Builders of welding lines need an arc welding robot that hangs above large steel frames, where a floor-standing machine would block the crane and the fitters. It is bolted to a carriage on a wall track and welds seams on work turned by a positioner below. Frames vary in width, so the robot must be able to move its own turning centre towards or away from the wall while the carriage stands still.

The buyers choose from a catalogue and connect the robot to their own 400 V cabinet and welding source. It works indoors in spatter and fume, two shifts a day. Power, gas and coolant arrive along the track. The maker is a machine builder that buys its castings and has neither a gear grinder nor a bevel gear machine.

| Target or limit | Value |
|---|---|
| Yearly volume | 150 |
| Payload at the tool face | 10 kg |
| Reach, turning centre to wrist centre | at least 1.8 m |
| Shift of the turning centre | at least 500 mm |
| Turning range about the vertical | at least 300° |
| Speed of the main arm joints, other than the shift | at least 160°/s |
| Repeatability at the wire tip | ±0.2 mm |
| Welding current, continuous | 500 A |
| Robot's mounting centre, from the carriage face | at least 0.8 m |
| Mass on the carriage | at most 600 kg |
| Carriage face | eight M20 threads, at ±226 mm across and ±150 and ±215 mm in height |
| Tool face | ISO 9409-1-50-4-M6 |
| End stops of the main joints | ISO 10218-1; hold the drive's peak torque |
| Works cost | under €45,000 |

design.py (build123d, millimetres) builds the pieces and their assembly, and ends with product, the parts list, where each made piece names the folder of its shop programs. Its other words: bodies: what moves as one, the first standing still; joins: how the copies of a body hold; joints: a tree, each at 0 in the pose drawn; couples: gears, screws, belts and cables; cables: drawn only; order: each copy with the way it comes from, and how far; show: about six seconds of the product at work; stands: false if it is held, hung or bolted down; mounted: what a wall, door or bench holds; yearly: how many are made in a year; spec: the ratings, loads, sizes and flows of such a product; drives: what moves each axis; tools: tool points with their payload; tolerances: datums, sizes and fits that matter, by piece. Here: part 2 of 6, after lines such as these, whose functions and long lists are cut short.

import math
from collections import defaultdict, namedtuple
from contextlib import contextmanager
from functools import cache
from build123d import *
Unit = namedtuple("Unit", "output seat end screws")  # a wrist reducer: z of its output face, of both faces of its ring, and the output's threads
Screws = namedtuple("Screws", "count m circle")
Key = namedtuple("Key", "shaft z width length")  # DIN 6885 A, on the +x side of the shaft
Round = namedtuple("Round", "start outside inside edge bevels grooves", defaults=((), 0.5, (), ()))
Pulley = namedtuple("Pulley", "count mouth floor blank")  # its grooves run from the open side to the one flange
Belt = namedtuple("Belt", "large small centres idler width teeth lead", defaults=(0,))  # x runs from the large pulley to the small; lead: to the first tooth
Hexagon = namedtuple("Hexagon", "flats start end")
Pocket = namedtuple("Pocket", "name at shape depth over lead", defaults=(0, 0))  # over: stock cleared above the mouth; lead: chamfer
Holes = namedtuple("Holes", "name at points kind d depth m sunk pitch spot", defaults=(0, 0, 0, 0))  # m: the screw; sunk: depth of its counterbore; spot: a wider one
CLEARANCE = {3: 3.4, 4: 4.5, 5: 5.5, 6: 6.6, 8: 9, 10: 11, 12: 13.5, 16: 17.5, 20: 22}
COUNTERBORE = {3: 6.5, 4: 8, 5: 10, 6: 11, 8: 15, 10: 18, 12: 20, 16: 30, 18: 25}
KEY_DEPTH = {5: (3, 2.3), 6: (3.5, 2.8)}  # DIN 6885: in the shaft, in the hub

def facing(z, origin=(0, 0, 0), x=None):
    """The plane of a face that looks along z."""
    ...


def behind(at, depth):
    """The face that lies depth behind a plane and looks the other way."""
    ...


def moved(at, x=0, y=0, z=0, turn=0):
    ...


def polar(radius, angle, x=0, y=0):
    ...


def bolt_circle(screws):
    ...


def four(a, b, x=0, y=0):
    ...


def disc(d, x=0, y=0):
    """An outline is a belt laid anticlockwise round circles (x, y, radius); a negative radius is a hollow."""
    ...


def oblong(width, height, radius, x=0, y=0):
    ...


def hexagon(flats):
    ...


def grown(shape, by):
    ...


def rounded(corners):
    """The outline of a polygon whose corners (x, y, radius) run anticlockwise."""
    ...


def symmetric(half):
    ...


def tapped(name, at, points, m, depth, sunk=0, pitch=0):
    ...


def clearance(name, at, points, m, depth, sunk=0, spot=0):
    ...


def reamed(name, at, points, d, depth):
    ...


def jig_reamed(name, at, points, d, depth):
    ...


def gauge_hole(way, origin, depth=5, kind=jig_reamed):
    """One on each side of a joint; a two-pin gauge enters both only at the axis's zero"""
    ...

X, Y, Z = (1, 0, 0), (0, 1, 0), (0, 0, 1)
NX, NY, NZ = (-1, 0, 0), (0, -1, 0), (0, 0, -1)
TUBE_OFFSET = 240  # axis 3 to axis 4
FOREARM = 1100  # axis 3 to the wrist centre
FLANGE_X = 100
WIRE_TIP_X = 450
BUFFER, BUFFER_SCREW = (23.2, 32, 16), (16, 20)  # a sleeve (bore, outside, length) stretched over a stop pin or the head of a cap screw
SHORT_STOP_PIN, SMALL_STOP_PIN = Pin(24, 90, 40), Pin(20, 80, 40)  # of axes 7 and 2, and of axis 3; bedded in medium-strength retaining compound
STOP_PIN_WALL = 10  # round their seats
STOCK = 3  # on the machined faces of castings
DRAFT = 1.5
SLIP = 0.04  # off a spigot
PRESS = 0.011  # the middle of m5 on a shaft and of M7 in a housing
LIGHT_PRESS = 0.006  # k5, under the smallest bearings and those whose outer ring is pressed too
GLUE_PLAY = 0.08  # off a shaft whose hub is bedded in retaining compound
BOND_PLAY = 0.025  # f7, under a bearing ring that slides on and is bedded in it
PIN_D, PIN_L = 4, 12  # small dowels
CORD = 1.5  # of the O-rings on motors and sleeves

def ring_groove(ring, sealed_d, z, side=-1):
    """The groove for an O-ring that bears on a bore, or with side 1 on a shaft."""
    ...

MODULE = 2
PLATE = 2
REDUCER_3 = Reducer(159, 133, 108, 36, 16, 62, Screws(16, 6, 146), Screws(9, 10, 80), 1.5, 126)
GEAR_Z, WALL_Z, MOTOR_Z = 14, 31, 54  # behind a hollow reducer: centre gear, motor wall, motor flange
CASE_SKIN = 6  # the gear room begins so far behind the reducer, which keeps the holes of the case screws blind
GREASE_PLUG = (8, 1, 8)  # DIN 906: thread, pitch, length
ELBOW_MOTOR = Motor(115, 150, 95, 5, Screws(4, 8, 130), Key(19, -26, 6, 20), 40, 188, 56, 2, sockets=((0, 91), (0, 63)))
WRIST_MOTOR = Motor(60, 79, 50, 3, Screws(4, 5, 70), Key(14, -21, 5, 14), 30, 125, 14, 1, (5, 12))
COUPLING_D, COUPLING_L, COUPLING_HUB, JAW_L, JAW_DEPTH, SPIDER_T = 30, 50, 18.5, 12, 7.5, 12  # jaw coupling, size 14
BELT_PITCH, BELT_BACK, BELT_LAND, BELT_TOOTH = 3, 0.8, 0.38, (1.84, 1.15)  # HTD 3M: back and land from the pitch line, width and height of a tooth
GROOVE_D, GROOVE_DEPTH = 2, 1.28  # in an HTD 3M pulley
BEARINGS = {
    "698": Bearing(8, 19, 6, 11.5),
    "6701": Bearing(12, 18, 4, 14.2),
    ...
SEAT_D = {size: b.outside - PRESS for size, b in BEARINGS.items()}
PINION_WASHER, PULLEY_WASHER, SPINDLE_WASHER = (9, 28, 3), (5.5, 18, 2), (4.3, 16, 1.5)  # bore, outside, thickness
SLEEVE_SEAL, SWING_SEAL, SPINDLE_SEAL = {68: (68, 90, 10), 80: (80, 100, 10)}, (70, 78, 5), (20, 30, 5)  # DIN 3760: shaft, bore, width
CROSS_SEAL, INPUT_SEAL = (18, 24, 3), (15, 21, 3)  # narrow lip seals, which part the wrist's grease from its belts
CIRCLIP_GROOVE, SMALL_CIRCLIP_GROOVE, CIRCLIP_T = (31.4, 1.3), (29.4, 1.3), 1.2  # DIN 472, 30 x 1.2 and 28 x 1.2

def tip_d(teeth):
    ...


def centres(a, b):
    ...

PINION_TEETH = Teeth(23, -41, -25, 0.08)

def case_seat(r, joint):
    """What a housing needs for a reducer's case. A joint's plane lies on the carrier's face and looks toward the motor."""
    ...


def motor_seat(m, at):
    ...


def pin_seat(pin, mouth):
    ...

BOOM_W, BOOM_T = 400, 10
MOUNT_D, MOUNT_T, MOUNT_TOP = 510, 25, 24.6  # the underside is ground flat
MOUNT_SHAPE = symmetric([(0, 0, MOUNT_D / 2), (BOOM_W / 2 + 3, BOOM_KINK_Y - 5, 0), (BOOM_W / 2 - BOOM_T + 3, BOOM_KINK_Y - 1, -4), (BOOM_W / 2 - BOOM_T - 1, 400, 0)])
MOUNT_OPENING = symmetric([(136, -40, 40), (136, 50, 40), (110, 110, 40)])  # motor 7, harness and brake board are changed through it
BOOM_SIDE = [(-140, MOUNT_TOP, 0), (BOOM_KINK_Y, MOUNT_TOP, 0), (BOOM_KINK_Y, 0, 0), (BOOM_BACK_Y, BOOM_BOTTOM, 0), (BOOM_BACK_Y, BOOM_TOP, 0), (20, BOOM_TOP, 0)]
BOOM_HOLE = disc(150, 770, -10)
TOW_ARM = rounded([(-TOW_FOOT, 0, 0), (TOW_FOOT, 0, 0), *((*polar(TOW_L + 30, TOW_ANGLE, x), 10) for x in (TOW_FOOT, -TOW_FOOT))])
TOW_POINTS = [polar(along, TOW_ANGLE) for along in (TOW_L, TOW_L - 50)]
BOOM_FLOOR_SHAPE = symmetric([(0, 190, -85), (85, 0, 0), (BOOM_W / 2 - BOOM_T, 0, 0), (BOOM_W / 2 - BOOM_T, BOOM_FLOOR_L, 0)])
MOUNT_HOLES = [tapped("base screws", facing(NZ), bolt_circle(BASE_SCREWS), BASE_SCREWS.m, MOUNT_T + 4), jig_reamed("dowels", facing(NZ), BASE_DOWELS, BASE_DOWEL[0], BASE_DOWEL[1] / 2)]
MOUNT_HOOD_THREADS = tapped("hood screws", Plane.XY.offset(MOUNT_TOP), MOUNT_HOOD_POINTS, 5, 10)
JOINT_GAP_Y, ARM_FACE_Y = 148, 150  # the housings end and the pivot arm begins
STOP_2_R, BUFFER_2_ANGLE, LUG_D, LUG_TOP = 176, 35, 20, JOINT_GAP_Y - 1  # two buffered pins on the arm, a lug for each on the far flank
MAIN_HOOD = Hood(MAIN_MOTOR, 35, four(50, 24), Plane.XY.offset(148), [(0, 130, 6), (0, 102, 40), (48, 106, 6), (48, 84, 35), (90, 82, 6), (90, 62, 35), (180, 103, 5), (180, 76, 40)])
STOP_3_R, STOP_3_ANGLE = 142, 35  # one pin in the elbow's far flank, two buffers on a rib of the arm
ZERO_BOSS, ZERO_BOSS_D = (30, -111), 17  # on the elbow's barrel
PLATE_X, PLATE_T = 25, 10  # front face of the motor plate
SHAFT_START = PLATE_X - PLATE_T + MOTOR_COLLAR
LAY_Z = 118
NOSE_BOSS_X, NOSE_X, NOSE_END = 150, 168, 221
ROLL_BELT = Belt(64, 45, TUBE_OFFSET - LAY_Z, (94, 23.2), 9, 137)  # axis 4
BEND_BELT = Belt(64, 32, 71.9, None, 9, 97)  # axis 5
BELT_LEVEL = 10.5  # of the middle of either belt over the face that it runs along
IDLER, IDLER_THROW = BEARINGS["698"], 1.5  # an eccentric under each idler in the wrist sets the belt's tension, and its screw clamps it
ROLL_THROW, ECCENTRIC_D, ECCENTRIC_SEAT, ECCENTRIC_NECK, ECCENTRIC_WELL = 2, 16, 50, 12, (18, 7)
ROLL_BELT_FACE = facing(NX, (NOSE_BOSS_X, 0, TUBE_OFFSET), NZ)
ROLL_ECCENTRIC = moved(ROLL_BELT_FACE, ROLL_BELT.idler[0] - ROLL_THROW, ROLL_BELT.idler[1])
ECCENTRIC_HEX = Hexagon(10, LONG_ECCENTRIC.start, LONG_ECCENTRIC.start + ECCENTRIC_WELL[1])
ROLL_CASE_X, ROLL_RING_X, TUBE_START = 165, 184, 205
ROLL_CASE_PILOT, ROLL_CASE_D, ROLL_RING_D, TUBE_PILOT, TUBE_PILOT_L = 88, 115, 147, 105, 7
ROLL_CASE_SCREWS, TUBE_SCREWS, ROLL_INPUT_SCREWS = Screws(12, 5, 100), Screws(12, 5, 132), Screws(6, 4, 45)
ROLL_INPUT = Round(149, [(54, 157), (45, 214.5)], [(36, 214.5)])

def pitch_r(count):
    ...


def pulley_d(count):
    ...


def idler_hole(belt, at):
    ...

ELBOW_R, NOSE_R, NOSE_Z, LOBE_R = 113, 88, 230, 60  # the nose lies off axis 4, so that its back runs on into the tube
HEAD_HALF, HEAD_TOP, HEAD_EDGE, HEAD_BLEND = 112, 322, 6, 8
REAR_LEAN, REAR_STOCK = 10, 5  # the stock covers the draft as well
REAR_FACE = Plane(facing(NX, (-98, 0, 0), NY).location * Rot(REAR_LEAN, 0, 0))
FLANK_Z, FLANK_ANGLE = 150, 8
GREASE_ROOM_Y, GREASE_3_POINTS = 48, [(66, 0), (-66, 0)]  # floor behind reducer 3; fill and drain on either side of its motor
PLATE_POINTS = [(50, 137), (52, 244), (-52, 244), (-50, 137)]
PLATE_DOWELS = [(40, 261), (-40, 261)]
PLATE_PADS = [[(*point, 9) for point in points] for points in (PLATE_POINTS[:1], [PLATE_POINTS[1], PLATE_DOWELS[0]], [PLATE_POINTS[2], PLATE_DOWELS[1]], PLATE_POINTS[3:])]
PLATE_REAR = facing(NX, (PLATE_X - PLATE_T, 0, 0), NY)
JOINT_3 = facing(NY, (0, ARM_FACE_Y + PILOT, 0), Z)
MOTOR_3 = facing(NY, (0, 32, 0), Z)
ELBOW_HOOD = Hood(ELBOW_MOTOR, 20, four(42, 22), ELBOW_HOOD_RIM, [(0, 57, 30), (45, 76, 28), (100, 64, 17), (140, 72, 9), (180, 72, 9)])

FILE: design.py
HOOD_POINTS = {hood.motor: hood.points for hood in (MAIN_HOOD, ELBOW_HOOD)}
NOSE_FACE = Plane.YZ.offset(NOSE_X)
NOSE_POINTS = [(side * y, z) for y, z in ((81, 234), (70, 195), (49, 160), (42, 92)) for side in (1, -1)]
NOSE_DOWELS = [(67, 278), (-67, 278)]
LOBE_SHAPE = [(0, LAY_Z, LOBE_R), (0, TUBE_OFFSET, LOBE_R)]
NOSE_BLEND = 12
NOSE_SHAPE, NOSE_BOSS = (  # the cover, and the cup behind it
    symmetric([(0, LAY_Z, lobe), (lobe + NOSE_BLEND, z - math.sqrt((nose + NOSE_BLEND) ** 2 - (lobe + NOSE_BLEND) ** 2), -NOSE_BLEND), (0, z, nose)])
    for nose, z, lobe in ((NOSE_R, NOSE_Z, LOBE_R), (66, TUBE_OFFSET, 36))
)
LOBE_POINTS = [(142, 116), (142, 146), (158, 116), (158, 146)]  # threads for accessories
FLANK = Plane(facing(NY, (0, -HEAD_HALF, FLANK_Z)).location * Rot(-FLANK_ANGLE, 0, 0)).offset(-1.5)
SIDE_PLATE_POINTS = [(-97, 36), (-9, 36), (-44, 94), (-118, 94)]
TOP_FACE = facing(Z, (-95, 0, HEAD_TOP - 2.5))
TOP_PLATE_POINTS = four(30, 32)
TOP_OPENING = oblong(44, 48, 11)
SIDE_PLATE_SHAPE, TOP_PLATE_SHAPE = ([(x, y, 7) for x, y in points] for points in (SIDE_PLATE_POINTS, TOP_PLATE_POINTS))
GUIDE_FACE = moved(FLANK, 10, 72, 0, -30)
GUIDE_W, GUIDE_FOOT, GUIDE_H, GUIDE_EYE = 66, 34, 52, 52  # with its slit grommet out, the eye passes the ends of the made-up hose
GUIDE_POINTS = [(22, 16), (22, -16)]
CAP_RIM = rounded(symmetric([(72, 58, 20), (102, 100, 30), (102, 175, 200), (88, 276, 40), (66, 311, 14)]))  # on the rear face
CAP_POINTS = [(side * x, y) for x, y in ((48, 67), (92, 124), (91, 205), (69, 292)) for side in (1, -1)]
CAP_DOME = rounded(symmetric([(62, 76, 30), (85, 110, 40), (81, 262, 40), (52, 296, 24)]))
CAP_END, CAP_EDGE, CAP_DRAFT = -160, 6, 12  # its end is square to axis 4, so the cap runs out as a wedge
GREASE_3 = tapped("grease fill and drain", facing(NY, MOTOR_3.origin).offset(STOCK), GREASE_3_POINTS, GREASE_PLUG[0], 23, pitch=GREASE_PLUG[1])
NOSE_PLUG = tapped("inspection plug", facing(NY, (116, -NOSE_R, NOSE_Z)), [(0, 0)], 18, 22, 4)
STOP_3_SEAT = pin_seat(SMALL_STOP_PIN, facing(Y, Plane.XZ.from_local_coords((*polar(STOP_3_R, STOP_3_ANGLE), SMALL_STOP_PIN.free - LUG_TOP))))
STOP_3_BOSS = disc(SMALL_STOP_PIN.d + 2 * STOP_PIN_WALL, *polar(STOP_3_R, STOP_3_ANGLE))
ELBOW_CUTS = [
    Pocket("face at axis 3", facing(Y, (0, JOINT_GAP_Y, 0)), disc(2 * ELBOW_R + 24), 0, STOCK + 1),
    *case_seat(REDUCER_3, JOINT_3),
    *motor_seat(ELBOW_MOTOR, MOTOR_3),
    GREASE_3,
    Pocket("stop pin well", STOP_3_SEAT.at, disc(SMALL_STOP_PIN.d + 8), 0, HEAD_HALF + 1 - STOP_3_SEAT.at.origin.Y),
    STOP_3_SEAT,
    gauge_hole(Y, (ZERO_BOSS[0], JOINT_GAP_Y, ZERO_BOSS[1]), 28, reamed),
    NOSE_PLUG,
    tapped("accessory threads", facing(NY, (0, -LOBE_R, 0)), LOBE_POINTS, 5, 4),
    Pocket("nose face", NOSE_FACE, [(0, LAY_Z, LOBE_R + 4), (0, NOSE_Z, NOSE_R + 4)], 0, STOCK + 1),
    tapped("nose cover screws", NOSE_FACE, NOSE_POINTS, 5, 14),
    reamed("nose cover dowels", NOSE_FACE, NOSE_DOWELS, PIN_D, PIN_L / 2),
    Pocket("rear face", REAR_FACE, oblong(2 * HEAD_HALF + 24, 290, 11, 0, 199), 0, REAR_STOCK + 1),
    tapped("cap screws", REAR_FACE, CAP_POINTS, 5, 11),
    *(Pocket("motor plate pad", PLATE_REAR.offset(-PLATE_T), grown(pad, 2), 0, STOCK + 1) for pad in PLATE_PADS),
    tapped("motor plate screws", PLATE_REAR.offset(-PLATE_T), PLATE_POINTS, 6, 17),
    reamed("motor plate dowels", PLATE_REAR.offset(-PLATE_T), PLATE_DOWELS, PIN_D, PIN_L / 2),
    tapped("top plate screws", TOP_FACE, TOP_PLATE_POINTS, 4, 8),
    Pocket("side plate seat", FLANK, grown(SIDE_PLATE_SHAPE, 0.5), 0, STOCK),
    Pocket("side opening", FLANK, oblong(34, 44, 7, -60, 62), 11),
    tapped("side plate screws", FLANK, SIDE_PLATE_POINTS, 4, 8),
    Pocket("hose guide seat", GUIDE_FACE, oblong(GUIDE_FOOT + 8, GUIDE_W + 6, 7, GUIDE_FOOT / 2), 0, STOCK),
    tapped("hose guide screws", GUIDE_FACE, GUIDE_POINTS, 5, 12),
]
NOSE_REAR = facing(NX, (NOSE_X, 0, 0), NY)
NOSE_HOLES = clearance("nose cover screws", Plane.YZ.offset(NOSE_END), NOSE_POINTS, 5, NOSE_END - NOSE_X, 24)
NOSE_EDGE = 1
BEARING_SPAN, SPACER_D, LAY_BEARING_X = 44.5, 29.9, 154  # of the 6903 pairs on the lay shaft and the spindle
LAY_FLOOR = LAY_BEARING_X + BEARING_SPAN + BEARINGS["6903"].width
LAY_MOUTH = moved(ROLL_BELT_FACE, ROLL_BELT.centres)
LOCK_SCREW = (5, 8)
NOSE_LOCKS = [  # set screws, on the outer spacer of the lay shaft's bearings and on the eccentric
    tapped("set screw", facing(NY, (NOSE_END - 30, at.origin.Y - d / 2 - LOCK_SCREW[1], at.origin.Z)), [(0, 0)], LOCK_SCREW[0], LOCK_SCREW[1] + 2)
    for at, d in ((LAY_MOUTH, SPACER_D), (ROLL_ECCENTRIC, ECCENTRIC_D - SLIP))
]
NOSE_LOCK_WAYS = [clearance("way to the set screw", lock.at.offset(depth), lock.points, lock.m, depth - 1) for lock in NOSE_LOCKS for depth in [LOBE_R + lock.at.origin.Y]]
ROLL_CASE_HOLES = clearance("reducer screws", ROLL_BELT_FACE, bolt_circle(ROLL_CASE_SCREWS), ROLL_CASE_SCREWS.m, ROLL_CASE_X - NOSE_BOSS_X)
NOSE_GAUGE = gauge_hole(Y, (NOSE_END - 24, NOSE_R - 2, TUBE_OFFSET + 15), 7)
NOSE_CUTS = [
    Pocket("room for the reducer's ring", NOSE_HOLES.at, disc(ROLL_RING_D + 2, 0, TUBE_OFFSET), NOSE_END - ROLL_RING_X + 0.5, lead=0.5),
    Pocket("room for the heads of its screws", Plane.YZ.offset(ROLL_RING_X - 0.5), disc(ROLL_RING_D - 3, 0, TUBE_OFFSET), 6.5),
    Pocket("room for its case", Plane.YZ.offset(ROLL_RING_X - 7), disc(ROLL_CASE_D + 3, 0, TUBE_OFFSET), ROLL_RING_X - 7 - ROLL_CASE_X),
    Pocket("reducer pilot H7", ROLL_BELT_FACE, disc(ROLL_CASE_PILOT), ROLL_CASE_X - NOSE_BOSS_X + 0.5),
    Pocket("lay shaft bearing seat H7", LAY_MOUTH, disc(BEARINGS["6903"].outside), LAY_FLOOR - NOSE_BOSS_X, lead=0.5),
    Pocket("relief", LAY_MOUTH.offset(NOSE_BOSS_X - LAY_FLOOR), disc(25), 2),
    ROLL_CASE_HOLES,
    Pocket("seat of the eccentric H7", ROLL_ECCENTRIC, disc(ECCENTRIC_D), ECCENTRIC_SEAT, lead=0.5),
    Holes("neck of the eccentric", behind(ROLL_ECCENTRIC, -ECCENTRIC_HEX.end), [(0, 0)], "drilled", ECCENTRIC_NECK, 1 - ECCENTRIC_HEX.end - ECCENTRIC_SEAT),
    Pocket("well for the spanner", behind(ROLL_ECCENTRIC, -ECCENTRIC_HEX.start), disc(ECCENTRIC_WELL[0]), ECCENTRIC_WELL[1], lead=0.5),
    reamed("dowels", NOSE_REAR, NOSE_DOWELS, PIN_D, PIN_L / 2 + 1),
    NOSE_HOLES,
    NOSE_GAUGE,
]

# ---------------------------------------------------------------- wrist (x from the wrist centre; gears: z outward along their axes)

WRIST_W, WRIST_R, FORK_HALF_W, FORK_HALF_H, SLOT_HALF = 108, 52, 46.5, 42, 22.5
CHEEK_BELT, CHEEK_BELT_Z = Belt(56, 35, 85, (36, 16.6), 6, 105), 51  # in each cheek
CROSS_X = -CHEEK_BELT.centres  # the axis of the two short shafts behind the swing body
IDLER_STUB, SHORT_ECCENTRIC = (
    Round(0, [(11, level - IDLER.width / 2), (IDLER.bore + LIGHT_PRESS, level + IDLER.width / 2)], edge=0.2) for level in (BELT_LEVEL, CHEEK_BELT_Z - FORK_HALF_W)
)
# A size 20 strain wave reducer lies in each cheek, on axis 5: one carries the swing body on its crossed roller bearing, the flat one turns the spindle's mitre gears
BEND_UNIT, TWIST_UNIT = Unit(19, 27, 47.5, Screws(16, 3, 62)), Unit(24, 30, 43, Screws(12, 3, 62))
UNIT_D, UNIT_OUTPUT_D, UNIT_BORE, UNIT_SCREWS, UNIT_THREAD = 90, 70, 50, Screws(12, 3, 84), 6
UNIT_POINTS = [(x, y) for x, y in bolt_circle(UNIT_SCREWS) if x > -40]
UNIT_DOWEL, UNIT_DOWELS = (4, 10), [(0, y * BEND_UNIT.screws.circle / 2) for y in (1, -1)]
FORK_X, FORK_FLANGE_T, FORK_SPIGOT = -135, 14, (84, 3)
FORK_FLANGE = oblong(WRIST_W, 2 * WRIST_R, 5)
FORK_POINTS = four(48, 46.5)
FORK_BLEND = 30
BLEND_X = -math.sqrt((WRIST_R + FORK_BLEND) ** 2 - (FORK_HALF_H + FORK_BLEND) ** 2)
CHEEK_START = FORK_X + FORK_FLANGE_T
CHEEK_SHAPE = [(CHEEK_START, -FORK_HALF_H, 0), (BLEND_X, -FORK_HALF_H - FORK_BLEND, -FORK_BLEND), (0, 0, WRIST_R), (BLEND_X, FORK_HALF_H + FORK_BLEND, -FORK_BLEND), (CHEEK_START, FORK_HALF_H, 0)]
CHEEK_COVER_SHAPE = [(x + 0.2 * (not r), y, r) for x, y, r in CHEEK_SHAPE]
SLOT_X, SLOT_FLAT = -49, 18
SLANTS = [facing((1, 0, side), (SLOT_X - 12, 0, side * (SLOT_FLAT + 12)), (0, side, 0)) for side in (1, -1)]
FORK_PLUGS = [tapped("grease fill and vent", moved(at, 0, 6), [(0, 0)], GREASE_PLUG[0], 16, pitch=GREASE_PLUG[1]) for at in SLANTS]
BEVEL_ROOM = [(56, CROSS_X + 16), (45, CROSS_X + 21.5), (34, CROSS_X + 27.5)]
BEVEL_ROOM_W = 56.6
SHAFT_BEARINGS, SHAFT_CLIP, SHAFT_END = (28.5, 36.5), 43.5, 51  # y of the 6802 and the 6902 on each short shaft, of the circlip and of its end
SHAFT_COLLAR = SHAFT_BEARINGS[0] + BEARINGS["6802"].width  # the seal runs on it, between the bearings
CHEEK_POINTS = [(-44, 35), (-44, -35), (-113, 34), (-113, -34)]
FORK_DOWELS = [(48, 0), (-48, 0)]
STRAPS = [facing(way, (FORK_X + FORK_FLANGE_T / 2, way[1] * WRIST_W / 2, 0)) for way in (NY, Y)]  # a bright plate on each side of the flange
STRAP_SHAPE, STRAP_POINTS = oblong(FORK_FLANGE_T - 0.4, 2 * FORK_HALF_H, 1), [(0, 33), (0, -33)]
TABS, TAB_SHAPE = [facing(way, (CHEEK_START + 10, 0, way[2] * FORK_HALF_H)) for way in (Z, NZ)], oblong(14, 34, 5)  # a dark plate on each narrow side
CHEEK_EDGE = 4
CHEEKS = [facing(way, (0, way[1] * FORK_HALF_W, 0)) for way in (NY, Y)]
SHAFT_CLIPS = [moved(facing(way), CROSS_X, 0, SHAFT_CLIP) for way in (NY, Y)]
FORK_REAR = facing(NX, (FORK_X - FORK_SPIGOT[1], 0, 0))
FORK_HOLES = clearance("flange screws", FORK_REAR.offset(-FORK_SPIGOT[1]), FORK_POINTS, 5, FORK_FLANGE_T)
FORK_CUTS = [
    *(
        Pocket("room for the mitre gears", facing(NX, (top, 0, 0)), oblong(BEVEL_ROOM_W, height, 8.2), floor - top)
        for (height, floor), top in zip(BEVEL_ROOM, [FORK_REAR.origin.X] + [floor for _, floor in BEVEL_ROOM])
    ),
    FORK_HOLES,
    reamed("dowels", FORK_HOLES.at, FORK_DOWELS, PIN_D, PIN_L / 2 + 1),
    *(tapped("fork plate screw", at, [(0, 0)], 4, 8) for at in TABS),
    *(
        cut
        for at, unit, strap in zip(CHEEKS, (BEND_UNIT, TWIST_UNIT), STRAPS)
        for floor in [at.offset(unit.seat - FORK_HALF_W)]
        for cut in (
            Pocket("reducer seat H7", at, disc(UNIT_D), FORK_HALF_W - unit.seat, lead=0.5),
            Pocket("room for its output", floor, disc(UNIT_OUTPUT_D + 7), unit.seat - SLOT_HALF + 0.5),
            Pocket("shaft bearing seat M7", at, disc(SEAT_D["6902"], CROSS_X), FORK_HALF_W - SHAFT_BEARINGS[1], lead=0.3),
            Pocket("seal and inner bearing seat H7", at.offset(SHAFT_BEARINGS[1] - FORK_HALF_W), disc(CROSS_SEAL[1], CROSS_X), SHAFT_BEARINGS[1] - SHAFT_BEARINGS[0] + 1),
            tapped("reducer screws", floor, UNIT_POINTS, UNIT_SCREWS.m, unit.seat - SLOT_HALF + 1),
            idler_hole(CHEEK_BELT, moved(at, CROSS_X)),
            tapped("cover screws", at, CHEEK_POINTS, 4, 11),
            tapped("flange plate screws", strap, STRAP_POINTS, 4, 8),
        )
    ),
]
FORK_GAUGE = gauge_hole(Z, (FORK_X + FORK_FLANGE_T / 2, 0, WRIST_R))
CHEEK_T, CHEEK_SKIN = 11.5, 2  # the belt stands each cover 4 beyond the flange
CHEEK_ROOM = [disc(UNIT_D + 3), [(CROSS_X, 0, 29.5), (0, 0, 29.5)]]
CHEEK_HOLES = clearance("cover screws", Plane.XY.offset(CHEEK_T), CHEEK_POINTS, 4, CHEEK_T, 4.5)
CHEEK_PORT, PORT_WASHER = tapped("inspection ports", Plane.XY.offset(CHEEK_T), [(0, 0), (-64, 0)], 4, 4), (4.3, 15, 1.5)
CHEEK_CUTS = [*(Pocket("room for the belt", facing(NZ), shape, CHEEK_T - CHEEK_SKIN) for shape in CHEEK_ROOM), CHEEK_HOLES, CHEEK_PORT]

SWING_R, SWING_HALF, SWING_FLAT, NECK_END = 48, 22, 42, 90
NECK_SHAPE = oblong(43, 41, 17)
SWING_ROOM = [(0, 0, 20), (13, -13, 8.5), (13, 13, 8.5)]
SWING_POINTS, SWING_GRIP = [(x, y) for x, y in bolt_circle(BEND_UNIT.screws) if abs(y) > 15], 25  # clear of the spindle and the plug
SPINDLE_SHOULDER, SPINDLE_SEAL_X = 80, 89
SPINDLE_BEARINGS = [SPINDLE_SHOULDER - BEARINGS["6903"].width - span for span in (BEARING_SPAN, 0)]
END_SHIM = (22, 29.9, 0.5)  # under the circlip, picked so that the spindle's outer rings have no end float; its mitre gear is then shimmed with the spindle pushed in
CIRCLIP_X = SPINDLE_SHOULDER + END_SHIM[2] + CIRCLIP_T - CIRCLIP_GROOVE[1]  # where the groove begins; the circlip bears on its outer flank
SWING_PLUG = tapped("access plug", facing(NX, (-SWING_R, 0, 0)), [(0, 0)], 18, 33, 7)
SEAL_FLOOR = SWING_HALF - SWING_SEAL[2]
SWING_HOLES = clearance("heads of the reducer screws", facing(Y).offset(SEAL_FLOOR), SWING_POINTS, BEND_UNIT.screws.m, SEAL_FLOOR, SEAL_FLOOR + BEND_UNIT.output - SWING_GRIP)
SWING_GAUGE = gauge_hole(Z, (NECK_END - 25, 0, 20.5), 3)  # serves axes 5 and 6
SWING_CUTS = [
    Pocket("reducer pilot H7", facing(NY).offset(SWING_HALF), disc(UNIT_OUTPUT_D), SWING_HALF - BEND_UNIT.output, lead=0.3),
    Pocket("seal bore H8", facing(Y).offset(SWING_HALF), disc(SWING_SEAL[1]), SWING_SEAL[2], lead=0.5),
    Pocket("room for the mitre gears", facing(NY).offset(BEND_UNIT.output), SWING_ROOM, BEND_UNIT.output + SEAL_FLOOR + 0.5),
    clearance("reducer screws", facing(NY).offset(BEND_UNIT.output), SWING_POINTS, BEND_UNIT.screws.m, BEND_UNIT.output),
    reamed("dowels", facing(NY).offset(BEND_UNIT.output), UNIT_DOWELS, UNIT_DOWEL[0], UNIT_DOWEL[1] / 2),
    SWING_HOLES,
    Pocket("spindle bearing bore M7", Plane.YZ.offset(NECK_END), disc(SEAT_D["6903"]), NECK_END - SPINDLE_BEARINGS[0], lead=0.5),
    Pocket("shoulder bore", Plane.YZ.offset(SPINDLE_BEARINGS[0]), disc(25), 8),
    SWING_PLUG,
    SWING_GAUGE,
]

Mitre = namedtuple("Mitre", "module count bore nose front back hub key backlash", defaults=(None, 0.03))  # z from the apex; nose: where a front hub begins; hub: corners (diameter, z)
MITRE_HEX, PULLEY_HEX = Hexagon(12, 14, 28.5), Hexagon(10, FORK_HALF_W, SHAFT_END)
SPINDLE_PRELOAD = 0.1  # the spindle's inner spacer is so much shorter than the outer, and is ground to suit its pair of bearings for 150 N
MITRE_SHIM, SPINDLE_SHIM = (14, 18, 0.5), (14, 20, 0.5 + SPINDLE_PRELOAD)  # picked from 0.2 to 0.8 thick to set each mesh
MITRE_BACK = MITRE_HEX.end - MITRE_SHIM[2]
SMALL_MITRE = Mitre(2, 17, MITRE_HEX.flats, 13.5, 13.5, MITRE_BACK, [(20, 27.5), (19, MITRE_BACK)])
LARGE_MITRE = Mitre(2.5, 20, MITRE_HEX.flats, MITRE_HEX.start, 22, MITRE_BACK, [(20, MITRE_HEX.start), (20, 22)])
HOLLOW_MITRE = Mitre(2.5, 20, 30, 22, 22, 55.2, [(42, 52), (33.8, 52), (33.8, 55.2)], Key(30, 44, 5, 14))
# The only mesh behind a reducer is lapped and shimmed to 0.03; the wire's tip lies on axis 6, so this play does not move it.
FLANGED_MITRE = SMALL_MITRE._replace(bore=0, back=TWIST_UNIT.output, hub=[(26, TWIST_UNIT.output)], backlash=0)
MITRE_FLANGE = Round(SEAL_FLOOR + 0.5, [(SWING_SEAL[0], SLOT_HALF), (UNIT_OUTPUT_D + 5, 27)], [(44, 20.5), (0, TWIST_UNIT.output), (UNIT_OUTPUT_D, 27)], 0.3)
MITRE_FLANGE_HOLES = clearance("gear screws", facing(NZ, (0, 0, MITRE_FLANGE.start)), bolt_circle(TWIST_UNIT.screws), TWIST_UNIT.screws.m, 6, 3, 6)
APEX_X = FOREARM + CROSS_X  # along the tube
BEVEL_SHAFT = Round(
    MITRE_HEX.start, [(14, MITRE_HEX.end), (15 - BOND_PLAY, SHAFT_COLLAR), (CROSS_SEAL[0] + LIGHT_PRESS, SHAFT_BEARINGS[1]), (15 + LIGHT_PRESS, SHAFT_CLIP - 0.3), (11.8, SHAFT_END)], edge=0.3
)
CROSS_HEX = PULLEY_HEX._replace(start=SHAFT_CLIP - 0.3)
INPUT_BEARINGS, CAP_TOP = (31.5, 40.5), 52.5  # y of the two 6901 in the cap of each reducer, and of its outer face
WAVE_HEX = PULLEY_HEX._replace(start=TWIST_UNIT.output + 0.5, end=INPUT_BEARINGS[0])
INPUT_COLLAR = INPUT_BEARINGS[0] + BEARINGS["6901"].width
INPUT_SHAFT = Round(WAVE_HEX.start, [(12 + LIGHT_PRESS, INPUT_COLLAR), (INPUT_SEAL[0] + LIGHT_PRESS, INPUT_BEARINGS[1]), (12 + LIGHT_PRESS, SHAFT_END)], edge=0.25)
CAP_RING = (48, 1)  # O-ring on the spigot of each cap
CAP_BORE = [(SEAT_D["6901"], INPUT_COLLAR), (INPUT_SEAL[1], INPUT_BEARINGS[1]), (SEAT_D["6901"], FORK_HALF_W), (42, CAP_TOP)]
BEND_CAP, TWIST_CAP = (
    Round(INPUT_BEARINGS[0], [(UNIT_BORE - 2, u.end - 3.5), (UNIT_BORE - SLIP, u.end), (UNIT_D - 0.4, CAP_TOP)], CAP_BORE, 0.3, grooves=[ring_groove(CAP_RING, UNIT_BORE, u.end - 1.7)])
    for u in (BEND_UNIT, TWIST_UNIT)
)
CAP_HOLES = clearance("reducer screws", Plane.XY.offset(CAP_TOP), UNIT_POINTS, UNIT_SCREWS.m, CAP_TOP - TWIST_UNIT.end)
CAP_CUTS = [Pocket("way for the belt", CAP_HOLES.at, oblong(60, 50, 8.2, -28), CAP_TOP - BEND_UNIT.end + 0.2), CAP_HOLES]
# Each pulley has one flange, and its mate has it on the other side. A screw and washer, sunk in its face, clamp it against the bearing's inner ring
PULLEY_SEAT = SHAFT_END + 0.3
PULLEY_RECESS = Pocket("washer recess", Plane.XY.offset(PULLEY_SEAT + 4), disc(SPINDLE_WASHER[1] + 1), 4)
PULLEY_SCREW = tapped("pulley screw", Plane.XY.offset(SHAFT_END), [(0, 0)], 4, 8)
CHEEK_PULLEY = Pulley(CHEEK_BELT.large, 55, 47.8, Round(SHAFT_CLIP, [(18, 46.9), (56.5, 47.8), (pulley_d(CHEEK_BELT.large), 55)], [(PULLEY_HEX.flats - 0.2, 55)], 0.3))  # its hub clears the circlip's lugs

INPUT_PULLEY = Pulley(CHEEK_BELT.small, 47.2, 54.2, Round(PULLEY_HEX.start, [(15, 47.2), (pulley_d(CHEEK_BELT.small), 54.2), (37, 55.2)], [(PULLEY_HEX.flats - 0.2, 55.2)], 0.3))
FLANGE_SCREWS, FLANGE_D, FLANGE_T, FLANGE_RECESS = Screws(4, 6, 50), 63, 8, (31.5, 4)  # ISO 9409-1-50-4-M6
SPINDLE_HEX = MITRE_HEX._replace(end=MITRE_HEX.end + 0.3)  # the end screw clamps gear, shim, inner rings and preload spacer against the front shoulder
TOOL_DOWEL, TOOL_DOWEL_DEPTH = (6, 10), 4.5
SPINDLE = Round(MITRE_HEX.start, [(14, SPINDLE_HEX.end), (17 + LIGHT_PRESS, SPINDLE_SHOULDER), (SPINDLE_SEAL[0], FLANGE_X - FLANGE_T), (FLANGE_D, FLANGE_X)])
SPINDLE_RECESS = Pocket("flange recess H7", Plane.XY.offset(FLANGE_X), disc(FLANGE_RECESS[0]), FLANGE_RECESS[1], lead=0.5)
SPINDLE_GAUGE = gauge_hole(Y, (0, FLANGE_D / 2, FLANGE_X - FLANGE_T / 2), 3)
TOOL_DOWEL_HOLE = jig_reamed("tool dowel H7", Plane.XY.offset(FLANGE_X), [(FLANGE_SCREWS.circle / 2, 0)], TOOL_DOWEL[0], TOOL_DOWEL_DEPTH)
SPINDLE_HOLES = [
    tapped("tool screws", Plane.XY.offset(FLANGE_X), bolt_circle(FLANGE_SCREWS), FLANGE_SCREWS.m, FLANGE_T + 2),
    tapped("end screw", facing(NZ, (0, 0, SPINDLE.start)), [(0, 0)], 4, 10),
]
SPACER_START = SPINDLE_BEARINGS[0] + BEARINGS["6903"].width
SPINDLE_SPACER, INNER_SPACER = (Round(SPACER_START, [(d, SPINDLE_BEARINGS[1])], [(bore, SPINDLE_BEARINGS[1])], 0.3) for bore, d in ((25, SPACER_D), (17.1, 21)))  # ground to length as a pair
PRELOAD_SPACER = INNER_SPACER._replace(start=SPACER_START + SPINDLE_PRELOAD)

# ---------------------------------------------------------------- tube and long shafts (z is the elbow's x)

COUPLING_END = SHAFT_START + COUPLING_L
COUPLING_KEY = WRIST_MOTOR.key._replace(z=COUPLING_END - 9)
COUPLING_SEAT = (COUPLING_KEY.shaft - SLIP, COUPLING_END)
LAY_KEY, OUTER_KEY = Key(17, 142, 5, 14), Key(30, 100, 5, 14)
OUTER_MITRE_KEY = HOLLOW_MITRE.key._replace(z=APEX_X - HOLLOW_MITRE.key.z)
INNER_HEX = Hexagon(MITRE_HEX.flats, APEX_X - MITRE_HEX.end, APEX_X - MITRE_HEX.start)
LAY_HUB_X, OUTER_START, BELL_END, BELL_D, OUTER_END = 133, 84, 110, 46, INNER_HEX.start
LAY_SHAFT = Round(COUPLING_END - 18, [COUPLING_SEAT, (20, LAY_HUB_X), (17 + PRESS, LAY_FLOOR)])
LAY_PULLEY = Pulley(ROLL_BELT.small, 144.5, 134.6, Round(LAY_HUB_X, [(47, 134.6), (pulley_d(ROLL_BELT.small), 144.5), (28, 152), (20, LAY_BEARING_X)], [(LAY_KEY.shaft + SLIP, LAY_BEARING_X)]))
ROLL_PULLEY = Pulley(ROLL_BELT.large, 134.5, 144.4, Round(134.5, [(pulley_d(ROLL_BELT.large), 144.4), (65, 153)], [(53, 144), (36, ROLL_INPUT.start), (54 + SLIP, 153)]))
ROLL_PULLEY_HOLES = clearance("pulley screws", facing(NZ, (0, 0, 144)), bolt_circle(ROLL_INPUT_SCREWS), ROLL_INPUT_SCREWS.m, 5)
MOTOR_PULLEY = Pulley(BEND_BELT.small, 40.5, 30.6, Round(SHAFT_START, [(24, 29), (34, 30.6), (pulley_d(BEND_BELT.small), 40.5), (24, 45.5)], [(WRIST_MOTOR.key.shaft + SLIP / 2, 45.5)]))
# The outer shaft's pulley is a bell over the coupling of motor 6, of steel so that its bearing stays tight when warm.
# Right under its belt it runs on a journal of the motor plate, on which the bearing floats 0.8 from a shoulder
BELL_START = 30.5
BELL_BORE = [(SEAT_D["6808"], BELL_START + 8), (47, BELL_START + 9), (42, 42), (36, OUTER_START), (OUTER_KEY.shaft, BELL_END)]
BELL_PULLEY = Pulley(BEND_BELT.large, BELL_START, 40.4, Round(BELL_START, [(pulley_d(BEND_BELT.large), 40.4), (65, 42), (55, 47), (BELL_D, BELL_END)], BELL_BORE))
BELL_LOCK = tapped("set screw", facing(Y, (0, BELL_D / 2, BELL_END - 8)), [(0, 0)], 5, 10)
JOURNAL = Round(PLATE_X - 6.5, [(WRIST_MOTOR.spigot + 0.05, PLATE_X), (54, PLATE_X + 2), (43, BELL_START + 0.2), (BEARINGS["6808"].bore - SLIP, 40)], [(COUPLING_D + 2, 40)])
FRONT_BEARING_X = APEX_X - HOLLOW_MITRE.back - BEARINGS["6806"].width
# Both long shafts are located at their mitre gears and float at the elbow. The outer turns at up to 2,870 rpm, and the inner at 5,680 with axes 5 and 6 together.
# The outer has a third bearing behind reducer 4, and the inner two more inside the outer: their first bending speed is over 8,000 rpm
OUTER_D, OUTER_BORE = 32, 22
OUTER_SHAFT = Round(  # of ground tube, h6
    OUTER_START,
    [(30 + PRESS, BELL_END), (OUTER_D, FRONT_BEARING_X), (30 - BOND_PLAY, APEX_X - HOLLOW_MITRE.back), (30 - GLUE_PLAY, OUTER_END)],
    [(24 + SLIP, OUTER_START + 6), (OUTER_BORE, OUTER_END - 5), (SEAT_D["6802"], OUTER_END)],
    0.3,
    [(OUTER_BORE, OUTER_START + 6, 0.45, 0.45), (OUTER_D, FRONT_BEARING_X, 0.3, 1.5)],  # lead-ins for the O-rings
)
INNER_START, INNER_END, INNER_D, SOCKET_D, SOCKET_L = OUTER_START + 15, OUTER_END - 15, 12, 18, 28
INNER_SHAFT = Round(INNER_START, [(INNER_D - SLIP, INNER_END)])
INNER_REAR = Round(LAY_SHAFT.start, [COUPLING_SEAT, (15 + PRESS, OUTER_START + 5), (SOCKET_D, INNER_START + SOCKET_L)], edge=0.3)
INNER_FRONT = Round(INNER_END - SOCKET_L, [(SOCKET_D, OUTER_END - 5), (15 - BOND_PLAY, INNER_HEX.start), (14, INNER_HEX.end)], edge=0.3)
INNER_SOCKETS = [reamed("socket", facing(way, (0, 0, z)), [(0, 0)], INNER_D, SOCKET_L + 0.5) for way, z in ((Z, INNER_START + SOCKET_L), (NZ, INNER_END - SOCKET_L))]
CROSS_PINS = [reamed("cross pin", facing(X, (SOCKET_D / 2, 0, z)), [(0, 0)], PIN_D, SOCKET_D + 1) for z in (INNER_START + SOCKET_L / 2, INNER_END - SOCKET_L / 2)]
STEADIES, STEADY_RING = (390, 690), (19, CORD)  # each holds a 6701, and sits in the outer shaft's bore on two O-rings
STEADY = Round(-3, [(OUTER_BORE - 0.2, 7)], [(16.6, 0), (SEAT_D["6701"], 7)], 0.2, grooves=[ring_groove(STEADY_RING, OUTER_BORE, z) for z in (-1, 5)])
MIDDLE_BEARING_X, MIDDLE_END, SLIDING_RING = 217, 226, (OUTER_D, CORD)  # the outer shaft slides through a sleeve in this 6808, and an O-ring takes the sleeve round
MIDDLE_CARRIER = Round(MIDDLE_BEARING_X, [(TUBE_PILOT + 0.06, MIDDLE_END)], [(SEAT_D["6808"], MIDDLE_BEARING_X + BEARINGS["6808"].width), (48, MIDDLE_END)])
SLIDING_SLEEVE = Round(
    MIDDLE_BEARING_X - 1.5, [(43, MIDDLE_BEARING_X), (BEARINGS["6808"].bore + LIGHT_PRESS, MIDDLE_END)], [(OUTER_D + SLIP / 2, MIDDLE_END)], grooves=[ring_groove(SLIDING_RING, OUTER_D, MIDDLE_BEARING_X + 3.5, 1)]
)
TUBE_ROOT, TUBE_END = 226, FOREARM + FORK_X
TUBE_FLARE, TUBE_SQUARE = TUBE_END - 85, TUBE_END - 35
TUBE_D, TUBE_TIP_D, TUBE_CORNER_D = 134, 100, 147
TUBE_WALL, TUBE_CORE_D, TUBE_WEB = 7, 40, 6
TUBE_PLUGS = {16: facing(Z, (TUBE_END - 31, 0, WRIST_R + 1)), 6: facing(Z, (TUBE_END - 50, 0, WRIST_R + 1))}  # by the sizes of their holes
TUBE_PAD = rounded([(250, -30, 6), (620, -17, 8), (620, 17, 8), (250, 30, 6)])
TUBE_PAD_RECESS = rounded([(262, -24, 4), (580, -13, 5), (580, 13, 5), (262, 24, 4)])
TUBE_FRONT = Plane.YZ.offset(TUBE_END)
RETAINER, RETAINER_X = (38, FORK_SPIGOT[0] - 0.6, PLATE), APEX_X - HOLLOW_MITRE.back  # a ring under the fork's spigot shuts the front bearing in
RETAINER_SHIM = (64, RETAINER[1], round(TUBE_END - FORK_SPIGOT[1] - RETAINER_X - RETAINER[2], 1))  # centred by the tube, and picked so that the spigot leaves the carrier no end float
FRONT_CARRIER = Round(FRONT_BEARING_X - 2, [(FORK_SPIGOT[0] - SLIP, RETAINER_X)], [(RETAINER[0], FRONT_BEARING_X), (SEAT_D["6806"], RETAINER_X)])  # slides in with its bearing
TUBE_BORES = [
    Pocket("reducer pilot H7", facing(NX, (TUBE_START, 0, 0)), disc(TUBE_PILOT), MIDDLE_END - TUBE_START, lead=1),
    Pocket("wrist pilot H7", TUBE_FRONT, disc(FORK_SPIGOT[0]), TUBE_END - FRONT_CARRIER.start, lead=0.5),
]
TUBE_COLLAR = [(ROLL_RING_D - 2, TUBE_START), (ROLL_RING_D, TUBE_START + 1), (ROLL_RING_D, TUBE_ROOT)]
TUBE_HOLES = [
    tapped("wrist screws", TUBE_FRONT, FORK_POINTS, 5, 14),
    jig_reamed("wrist dowels", TUBE_FRONT, FORK_DOWELS, PIN_D, PIN_L / 2),
    tapped("reducer screws", facing(NX, (TUBE_START, 0, 0)), bolt_circle(TUBE_SCREWS), TUBE_SCREWS.m, 11),
    gauge_hole(Y, (TUBE_ROOT + 4, TUBE_D / 2, 15), 6),
    *(Holes("inspection hole", at, [(0, 0)], "drilled", d, 20) for d, at in TUBE_PLUGS.items()),
]

# ---------------------------------------------------------------- welding kit (x from the wrist centre)

SENSOR_START = 168  # a spacer sets sensor and torch off from the wrist, so that the hose turns clear of it
SPACER_FLANGE_T, SPACER_WAIST = 9, 39
TORCH_SPACER = Round(  # ISO 9409-1-50-4-M6 at both ends
    FLANGE_X - 3,
    [(FLANGE_RECESS[0] - SLIP, FLANGE_X), (FLANGE_D, SENSOR_START)],
    [(22, SENSOR_START - FLANGE_RECESS[1]), (FLANGE_RECESS[0], SENSOR_START)],
    grooves=[(FLANGE_D, SPACER_WAIST, (FLANGE_X + SENSOR_START) / 2, SENSOR_START - FLANGE_X - 2 * SPACER_FLANGE_T)],
)
SPACER_HOLES = [
    clearance("flange screws", facing(NZ, (0, 0, FLANGE_X)), bolt_circle(FLANGE_SCREWS), FLANGE_SCREWS.m, SPACER_FLANGE_T),
    tapped("sensor screws", Plane.XY.offset(SENSOR_START), bolt_circle(FLANGE_SCREWS), FLANGE_SCREWS.m, SPACER_FLANGE_T + 2),
    *(reamed("dowel H7", at, TOOL_DOWEL_HOLE.points, TOOL_DOWEL[0], depth) for at, depth in ((Plane.XY.offset(SENSOR_START), TOOL_DOWEL[1] / 2), (facing(NZ, (0, 0, FLANGE_X)), 6))),
]
SENSOR_D, SENSOR_X, SENSOR_END, SENSOR_FLANGE_T, SENSOR_FOOT = 84, 206, 250, 12, 5
# The torch leans toward axis 6, and its bent neck brings the wire onto that axis at the tool point. Its own sizes run along its body, which would meet the wire at the knee.
TORCH_LEAN, NECK_ANGLE, TORCH_KNEE, KNEE_TO_TIP = 15, 22, 288, 115
WIRE_TIP = Plane(Plane.YZ.offset(WIRE_TIP_X).location * Rot(TORCH_LEAN + NECK_ANGLE, 0, 0))
TORCH_AXIS = Plane(WIRE_TIP.offset(-KNEE_TO_TIP).location * Rot(-NECK_ANGLE, 0, 0)).offset(-TORCH_KNEE)
TORCH_SEAT, TORCH_SEAT_END, TORCH_EYE_R = 172, 196, 31
BRACKET_X, BRACKET_R, BRACKET_ARM_W = 186, 44, 40
BRACKET_FRONT = symmetric([(0, 0, BRACKET_R), (BRACKET_ARM_W / 2 + 30, 60, -30), (BRACKET_ARM_W / 2, 96, 0)])
EYE_SIDE = [(-48, TORCH_SEAT_END + STOCK, 10), (40, TORCH_SEAT_END + STOCK, 0), (40, TORCH_SEAT - STOCK, 0), (-35, TORCH_SEAT - STOCK, 4)]  # across and along the torch, radius
BRACKET_SIDE = rounded(  # as cast
    [(BRACKET_X - STOCK, -60, 0), (SENSOR_X + STOCK, -60, 0), (SENSOR_X + STOCK, 50, 4)]
    + [(p.X, p.Z, r) for y, z, r in EYE_SIDE for p in [TORCH_AXIS.from_local_coords((0, y, z))]]
    + [(BRACKET_X - STOCK, 70, 20)]
)
BRACKET_SCREWS = Screws(4, 4, 75)
TORCH_WASHER = (36.2, 56, 3)  # the torch nut clamps the bracket between it and the bush
TORCH_THREAD = 36
BUSH = Round(TORCH_SEAT - 5, [(TORCH_WASHER[1], TORCH_SEAT), (44 - SLIP, TORCH_SEAT_END - 0.5)], [(TORCH_THREAD + SLIP, TORCH_SEAT_END - 0.5)])
TORCH_PIN, TORCH_PIN_X = (6, 16), 184  # a ceramic pin through eye and bush clocks the torch by its keyway
BUSH_HOLE = Holes("torch pin", facing(Y, (0, 22, TORCH_PIN_X)), [(0, 0)], "drilled", TORCH_PIN[0] + 0.2, 6)
SENSOR_DOWELS = [(0, -BRACKET_SCREWS.circle / 2)]
BRACKET_JIG_HOLES = [
    reamed("torch pin", Plane(TORCH_AXIS.location * facing(Y, (0, TORCH_EYE_R, TORCH_PIN_X)).location), [(0, 0)], TORCH_PIN[0], 11),
    *(tapped("accessory threads", facing((0, *polar(1, angle)), x=X).offset(BRACKET_R), [(BRACKET_X + x, 0)], 3, 4) for x, angles in ((7, (8, 20, 32, 148, 160, 172)), (14, (26, 154))) for angle in angles),
]
SENSOR_PLUG_X, SENSOR_PLUG_R, BUTTONS_X = 112, 52, (118, 131)  # on the hose's handle
SENSOR_HEADS = Screws(4, 3, SENSOR_D)  # round the sensor's band
BRACKET_REAR, BRACKET_SEAT = facing(NX, (BRACKET_X, 0, 0)), behind(TORCH_AXIS, -TORCH_SEAT)
BRACKET_HOLES = clearance("sensor screws", BRACKET_REAR, bolt_circle(BRACKET_SCREWS), BRACKET_SCREWS.m, SENSOR_X - BRACKET_X + STOCK, 6)
BRACKET_CUTS = [
    Pocket("rear face", BRACKET_REAR, oblong(2 * BRACKET_R + 4, 120, 11, 0, 14), 0, STOCK + 1),
    Pocket("bush seat", BRACKET_SEAT, disc(64), 0, STOCK + 1),
    Pocket("sensor bore H7", BRACKET_REAR, disc(FLANGE_D + 1), SENSOR_X - BRACKET_X + 1, lead=0.5),
    Pocket("bush bore H7", BRACKET_SEAT, disc(44), TORCH_SEAT_END - TORCH_SEAT + 1, lead=0.8),
    BRACKET_HOLES,
    Pocket("sensor seat", Plane.YZ.offset(SENSOR_X), disc(90), 0, STOCK + 1),
    reamed("sensor dowel", Plane.YZ.offset(SENSOR_X), SENSOR_DOWELS, PIN_D, PIN_L / 2),
    Pocket("front face", TORCH_AXIS.offset(TORCH_SEAT_END), disc(100), 0, STOCK + 1),
]
TORCH_BODY = Round(128, [(TORCH_THREAD, TORCH_SEAT_END + TORCH_WASHER[2]), (48, 258)], edge=1.5)
TORCH_NUT = Round(143, [(46, BUSH.start)], [(TORCH_THREAD, BUSH.start)], 1.5)
NECK_SCREW = facing(NY, (0, -TORCH_BODY.outside[-1][0] / 2, 210))  # clamps the neck in the body
HANDLE_X, GUARD_X, GUARD_RIBS = 100, 20, 8
GUARD_GRIP = 12  # the guard is stretched over a spigot
NECK_D, NECK_BEND_R = 24, 100
NOZZLE_D, NOZZLE_L, STICK_OUT = 25, 62, 15
NOZZLE = WIRE_TIP.offset(-NOZZLE_L - STICK_OUT)
HOSE_D = 30
FEEDER_SHEET, FEEDER_PLATE_Y, FEEDER_FLANGE = 10, -220, (270, 100)  # the bracket holds the wire drive beside the plane in which elbow and forearm swing
FEEDER = moved(facing(NY, (-400, FEEDER_PLATE_Y, 195)), turn=35)
FEEDER_FRONT, FEEDER_W, FEEDER_SEAM, FEEDER_BEVEL = 70, 190, 110, 16
FEEDER_SHAPE = rounded([(FEEDER_FRONT, -98, 0), (FEEDER_FRONT, 114, 0), (-28, 114, 24), (-92, 20, 24), (-110, -78, 24)])
FEEDER_PANEL, FEEDER_PANEL_SIZE = facing(X, (FEEDER_FRONT, 8, FEEDER_W / 2)), (212, FEEDER_W, 24)
FEEDER_POINTS, FEEDER_THREAD, FEEDER_LID_T = four(45, 45), 18, 10
FEEDER_OUTLET, FEEDER_WATER = (moved(FEEDER_PANEL, x, y, FEEDER_PANEL_SIZE[2] - 4) for x, y in ((62, -8), (-50, 68)))
FEEDER_MOTOR = facing(X, (20, -124, 120))
FEEDER_LID_SCREWS = tapped("lid screws", Plane.XY.offset(FEEDER_W - FEEDER_BEVEL), [(10, 76), (10, -70)], 5, 12)
FEEDER_INLET, FEEDER_SOCKET = facing(NY, (44, -132, 34)), moved(FEEDER_PANEL, 0, -62, FEEDER_PANEL_SIZE[2] - 4, 90)
HOSE_NUT, HOSE_SLEEVE = Round(6, [(52, 34)], [(TORCH_THREAD, 28), (HOSE_D, 34)], 2), Round(22, [(TORCH_THREAD - 1, 28), (HOSE_D, 34), (38, 50), (34, 84)], edge=1)  # Euro central connector
WATER_THREAD = (12, 10)
WATER_COUPLING = Round(-WATER_THREAD[1], [(WATER_THREAD[0], 0), (24, 10), (18, 16), (22, 36), (12, 44)], edge=1)
FEEDER_PLATE_R = 82

# ================================================================ features


def outline(shape):
    """The face inside a belt that is laid round circles."""
    if len(shape) == 1:
        x, y, r = shape[0]
        return Face(Wire.make_circle(r, Plane((x, y, 0))))
    spans, edges = [], []
    for (x0, y0, r0), (x1, y1, r1) in zip(shape, shape[1:] + shape[:1]):
        lean = max(-1, min(1, round((r0 - r1) / math.hypot(x1 - x0, y1 - y0), 13)))
        normal = math.degrees(math.atan2(y1 - y0, x1 - x0) - math.acos(lean))
        spans.append((normal, polar(r0, normal, x0, y0), polar(r1, normal, x1, y1)))
    for (x, y, r), (arrive, _, start), (leave, end, onward) in zip(shape, spans[-1:] + spans[:-1], spans):
        if r and math.dist(start, end) > 1e-4:
            turn = (leave - arrive) % 360 if r > 0 else -((arrive - leave) % 360)
            edges.append(Edge.make_three_point_arc(start, polar(r, arrive + turn / 2, x, y), end))
        if math.dist(end, onward) > 1e-4:
            edges.append(Edge.make_line(end, onward))
    return Face(Wire(edges))


def prism(shape, at, height, mode=Mode.ADD, draft=0):
    extrude(at * outline(shape), height, taper=draft, mode=mode)


def spin(profile, at=Plane.XY, mode=Mode.ADD):
    """Revolves corners (diameter, z) about the z of a plane."""
    section = Face(Wire.make_polygon([at.from_local_coords((d / 2, 0, z)) for d, z in profile]))
    revolve(section, Axis(at.origin, at.z_dir), mode=mode)


def slab(shape, at, below, above, edges=(0, 0), drafts=(DRAFT, DRAFT)):
    """A body that is drafted both ways from a parting plane, with rounded edges."""
    with BuildPart() as body:
        for side, height, draft in zip((-1, 1), (below, above), drafts):
            if height:
                face = outline(shape)
                extrude(face if side > 0 else -face, height, taper=draft)
        for end, radius in zip((0, -1), edges):
            if radius:
                fillet(body.faces().sort_by(Axis.Z)[end].edges(), radius)
    return at * body.part


def lug(shape, parting, height):
    """A cast stop, or the boss of a stop pin, drafted so that it has its shape near its top."""
    return slab(grown(shape, (abs(height) - BUFFER[2] / 2) * math.tan(math.radians(1))), parting, max(-height, 0), max(height, 0), drafts=(1, 1))


def staircase(start, steps):
    levels = [start] + [z for _, z in steps]
    return [corner for (d, z), low in zip(steps, levels) for corner in ((d, low), (d, z))]


def section_of(piece):
    """The corners (diameter, z) of a turned piece, its outer edges chamfered."""
    end = piece.outside[-1][1]
    bore = list(piece.inside) + [(0, end)] * (not piece.inside or piece.inside[-1][1] < end)
    points = [Vector(d / 2, z) for d, z in staircase(piece.start, piece.outside) + staircase(piece.start, bore)[::-1]]
    corners = []
    for before, here, after in zip(points[-1:] + points[:-1], points, points[1:] + points[:1]):
        a, b = before - here, after - here
        broken = here.X > 0 and b.cross(a).Z > 0 and min(a.length, b.length) > 2.5 * piece.edge > 0
        legs = next((Vector(across, along) for d, z, across, along in piece.bevels if here == Vector(d / 2, z)), Vector(piece.edge, piece.edge) * broken)
        corners += [here + v.normalized() * abs(v.normalized().dot(legs)) for v in (a, b)] if legs.length else [here]
    return [(2 * p.X, p.Y) for p in corners]


def turned(piece, at=Plane.XY, mode=Mode.ADD):
    spin(section_of(piece), at, mode)


def pilot_drill(holes):
    """Diameter and full depth of the drill that makes or prepares a hole."""
    if holes.kind == "tapped":
        return round(holes.d - holes.pitch, 1), holes.depth + 2 * holes.pitch
    return (holes.d - 0.2, holes.depth + 1) if holes.kind == "reamed" else (holes.d, holes.depth)


def hole_cutters(holes, above=0.5):
    d, depth = pilot_drill(holes)
    steps = ([(holes.spot or COUNTERBORE[holes.m], -holes.sunk)] if holes.sunk else []) + [(holes.d, -holes.depth)] + [(d, -depth)] * (d < holes.d)
    with BuildPart(mode=Mode.PRIVATE) as hole:
        spin([(0, above), *staircase(above, steps), (0, -depth - d / 2 * math.tan(math.radians(20)))])
    return [holes.at.location * Pos(x, y) * hole.solid() for x, y in holes.points]


def machine(cuts):
    """Cuts pockets, seats, flats and holes out of the piece in hand."""
    for cut in cuts:
        if isinstance(cut, Holes):
            add(hole_cutters(cut), mode=Mode.SUBTRACT)
        elif isinstance(cut, Hexagon):
            waste = outline(disc(2 * cut.flats)) - outline(hexagon(cut.flats - GLUE_PLAY))
            extrude(Pos(0, 0, cut.start) * waste, cut.end - cut.start, dir=Z, mode=Mode.SUBTRACT)
        elif cut.lead:
            x, y, r = cut.shape[0]
            mouth = [(2 * (r + cut.lead), 0)] + [(2 * (r + cut.lead), cut.over)] * bool(cut.over)
            spin([(0, -cut.depth), (2 * r, -cut.depth), (2 * r, -cut.lead), *mouth, (0, cut.over)], moved(cut.at, x, y), Mode.SUBTRACT)
        else:
            prism(cut.shape, cut.at.offset(-cut.depth), cut.depth + cut.over, Mode.SUBTRACT)


def pierce(points, d, at, depth):
    """Plain holes into a plane."""
    extrude([at * outline(disc(d, x, y)) for x, y in points], -depth, mode=Mode.SUBTRACT)


def key_shape(width, length):
    return [(0, (width - length) / 2, width / 2), (0, (length - width) / 2, width / 2)]


def keyseat(key):
    return Pocket("keyseat", facing(X, (key.shaft / 2, 0, key.z)), key_shape(key.width - PRESS, key.length), KEY_DEPTH[key.width][0], 0.1)


def keyway_top(key):
    return key.shaft / 2 + KEY_DEPTH[key.width][1]


def keyway(key, start, end):
    prism(oblong(keyway_top(key), key.width, 0, keyway_top(key) / 2), Plane.XY.offset(start), end - start, Mode.SUBTRACT)


def tooth_gap(module, count, backlash):
    """The gap between two 20 degree involute teeth, about the x axis."""
    pitch, pressure = module * count / 2, math.radians(20)
    base, root, tip = pitch * math.cos(pressure), pitch - 1.25 * module, pitch + 1.1 * module

    def flank(radius, side):
        roll = math.acos(min(1, base / radius))
        half = (math.pi * module / 2 + backlash) / (2 * pitch) + math.tan(roll) - roll - math.tan(pressure) + pressure
        return polar(radius, side * math.degrees(half))

    foot = max(root, base + 0.1 * module)
    edges = [Edge.make_three_point_arc(*(flank(r, side) for r in (foot, (foot + tip) / 2, tip))) for side in (1, -1)]
    edges += [Edge.make_line(flank(root, side), flank(foot, side)) for side in (1, -1) if foot > root]
    edges += [Edge.make_line(flank(root, 1), flank(root, -1)), Edge.make_three_point_arc(flank(tip, 1), (tip + module / 2, 0), flank(tip, -1))]
    return Face(Wire(edges))


def spur_teeth(teeth):
    gap = tooth_gap(MODULE, teeth.count, teeth.backlash)
    gaps = [Pos(0, 0, teeth.start) * Rot(0, 0, (k + 0.5) * 360 / teeth.count) * gap for k in range(teeth.count)]
    extrude(gaps, teeth.end - teeth.start, dir=Z, mode=Mode.SUBTRACT)


def hub(blank, drive):
    """A turned piece with a keyway or a hexagon through its bore."""
    end = blank.outside[-1][1]
    turned(blank)
    if isinstance(drive, Key):
        keyway(drive, blank.start, end)
    elif drive:
        prism(hexagon(drive.flats), Plane.XY.offset(blank.start), end - blank.start, Mode.SUBTRACT)


def gear(blank, teeth, drive=None, cuts=()):
    with BuildPart() as wheel:
        hub(blank, drive)
        machine(cuts)
        spur_teeth(teeth)
    return wheel.part


def grooves(p):
    return [polar((pulley_d(p.count) + GROOVE_D) / 2 - GROOVE_DEPTH, k * 360 / p.count) for k in range(p.count)]


def pulley(p, drive=None, cuts=()):
    with BuildPart() as wheel:
        hub(p.blank, drive)
        machine(cuts)
        pierce(grooves(p), GROOVE_D, Plane.XY.offset(p.mouth), p.mouth - p.floor)
    return wheel.part


def belt_line(belt):
    """The pitch line, round both pulleys and under the idler if there is one."""
    pulleys = [(0, 0, pitch_r(belt.large)), (belt.centres, 0, pitch_r(belt.small))]
    return pulleys + [(*belt.idler, -IDLER.outside / 2 - BELT_BACK)] if belt.idler else pulleys


@cache
def belt_teeth(belt):
    """The centres of a belt's round teeth."""
    line, inset = outline(belt_line(belt)).outer_wire(), BELT_LAND + BELT_TOOTH[1] - BELT_TOOTH[0] / 2
    along = [(k + belt.lead / BELT_PITCH) / belt.teeth for k in range(belt.teeth)]
    return [tuple(line @ u + Vector(Z).cross(line % u) * inset)[:2] for u in along]


def eccentric_cuts(blank):
    (_, foot), (_, top) = blank.outside
    return [clearance("clamp screw", facing(NZ), [(-IDLER_THROW, 0)], 3, top), Hexagon(10, 0, min(foot, 4))]


def circlip_groove(at, d, width):
    prism(disc(d), at, width, Mode.SUBTRACT)


def round_piece(blank, cuts=()):
    with BuildPart() as piece:
        turned(blank)
        for mouth, root, z, width in blank.grooves:
            spin([(root, z - width / 2), (mouth, z - width / 2), (mouth, z + width / 2), (root, z + width / 2)], mode=Mode.SUBTRACT)
        machine(cuts)
    return piece.part


def flat_piece(shape, thickness, points=(), d=0, openings=()):
    with BuildPart() as plate:
        with BuildSketch():
            add(outline(shape))
            for opening in openings:
                add(outline(opening), mode=Mode.SUBTRACT)
            if points:
                with Locations(*points):
                    Circle(d / 2, mode=Mode.SUBTRACT)
        extrude(amount=thickness)
    return plate.part


def hollow_piece(skin, room, cuts):
    with BuildPart() as piece:
        add(skin)
        add(room, mode=Mode.SUBTRACT)
        machine(cuts)
    return piece.part


def reducer_room(r, joint, teeth, chamber_d, chamber_z):
    """The cored room for a hollow reducer, its gears and its sleeve."""
    wall, past = r.length + WALL_Z, r.length + MOTOR_Z + 2 * STOCK
    steps = [(r.flange + 8, r.seat - STOCK), (r.body - 2 * STOCK, chamber_z), (chamber_d, wall), (r.sleeve + 8, past)]
    spin([(0, -10), *staircase(-10, steps), (0, past)], joint)
    pinion_room = [(PINION_WASHER[1], r.length + CASE_SKIN), (tip_d(PINION_TEETH) + 12, past)]
    spin([(0, r.length), *staircase(r.length, pinion_room), (0, past)], moved(joint, centres(PINION_TEETH, teeth)))


# ================================================================ boom


def make_boom_mount():
    with BuildPart() as plate:
        add(flat_piece(MOUNT_SHAPE, MOUNT_TOP, openings=[MOUNT_OPENING]))
        machine([*MOUNT_HOLES, MOUNT_HOOD_THREADS])
    return plate.part


def make_boom_side():
    return flat_piece(BOOM_SIDE, BOOM_T, openings=[BOOM_HOLE])


def make_tow_arm():
    return flat_piece(TOW_ARM, BOOM_T, TOW_POINTS, CLEARANCE[10])


def make_boom_floor():
    return flat_piece(BOOM_FLOOR_SHAPE, BOOM_T)
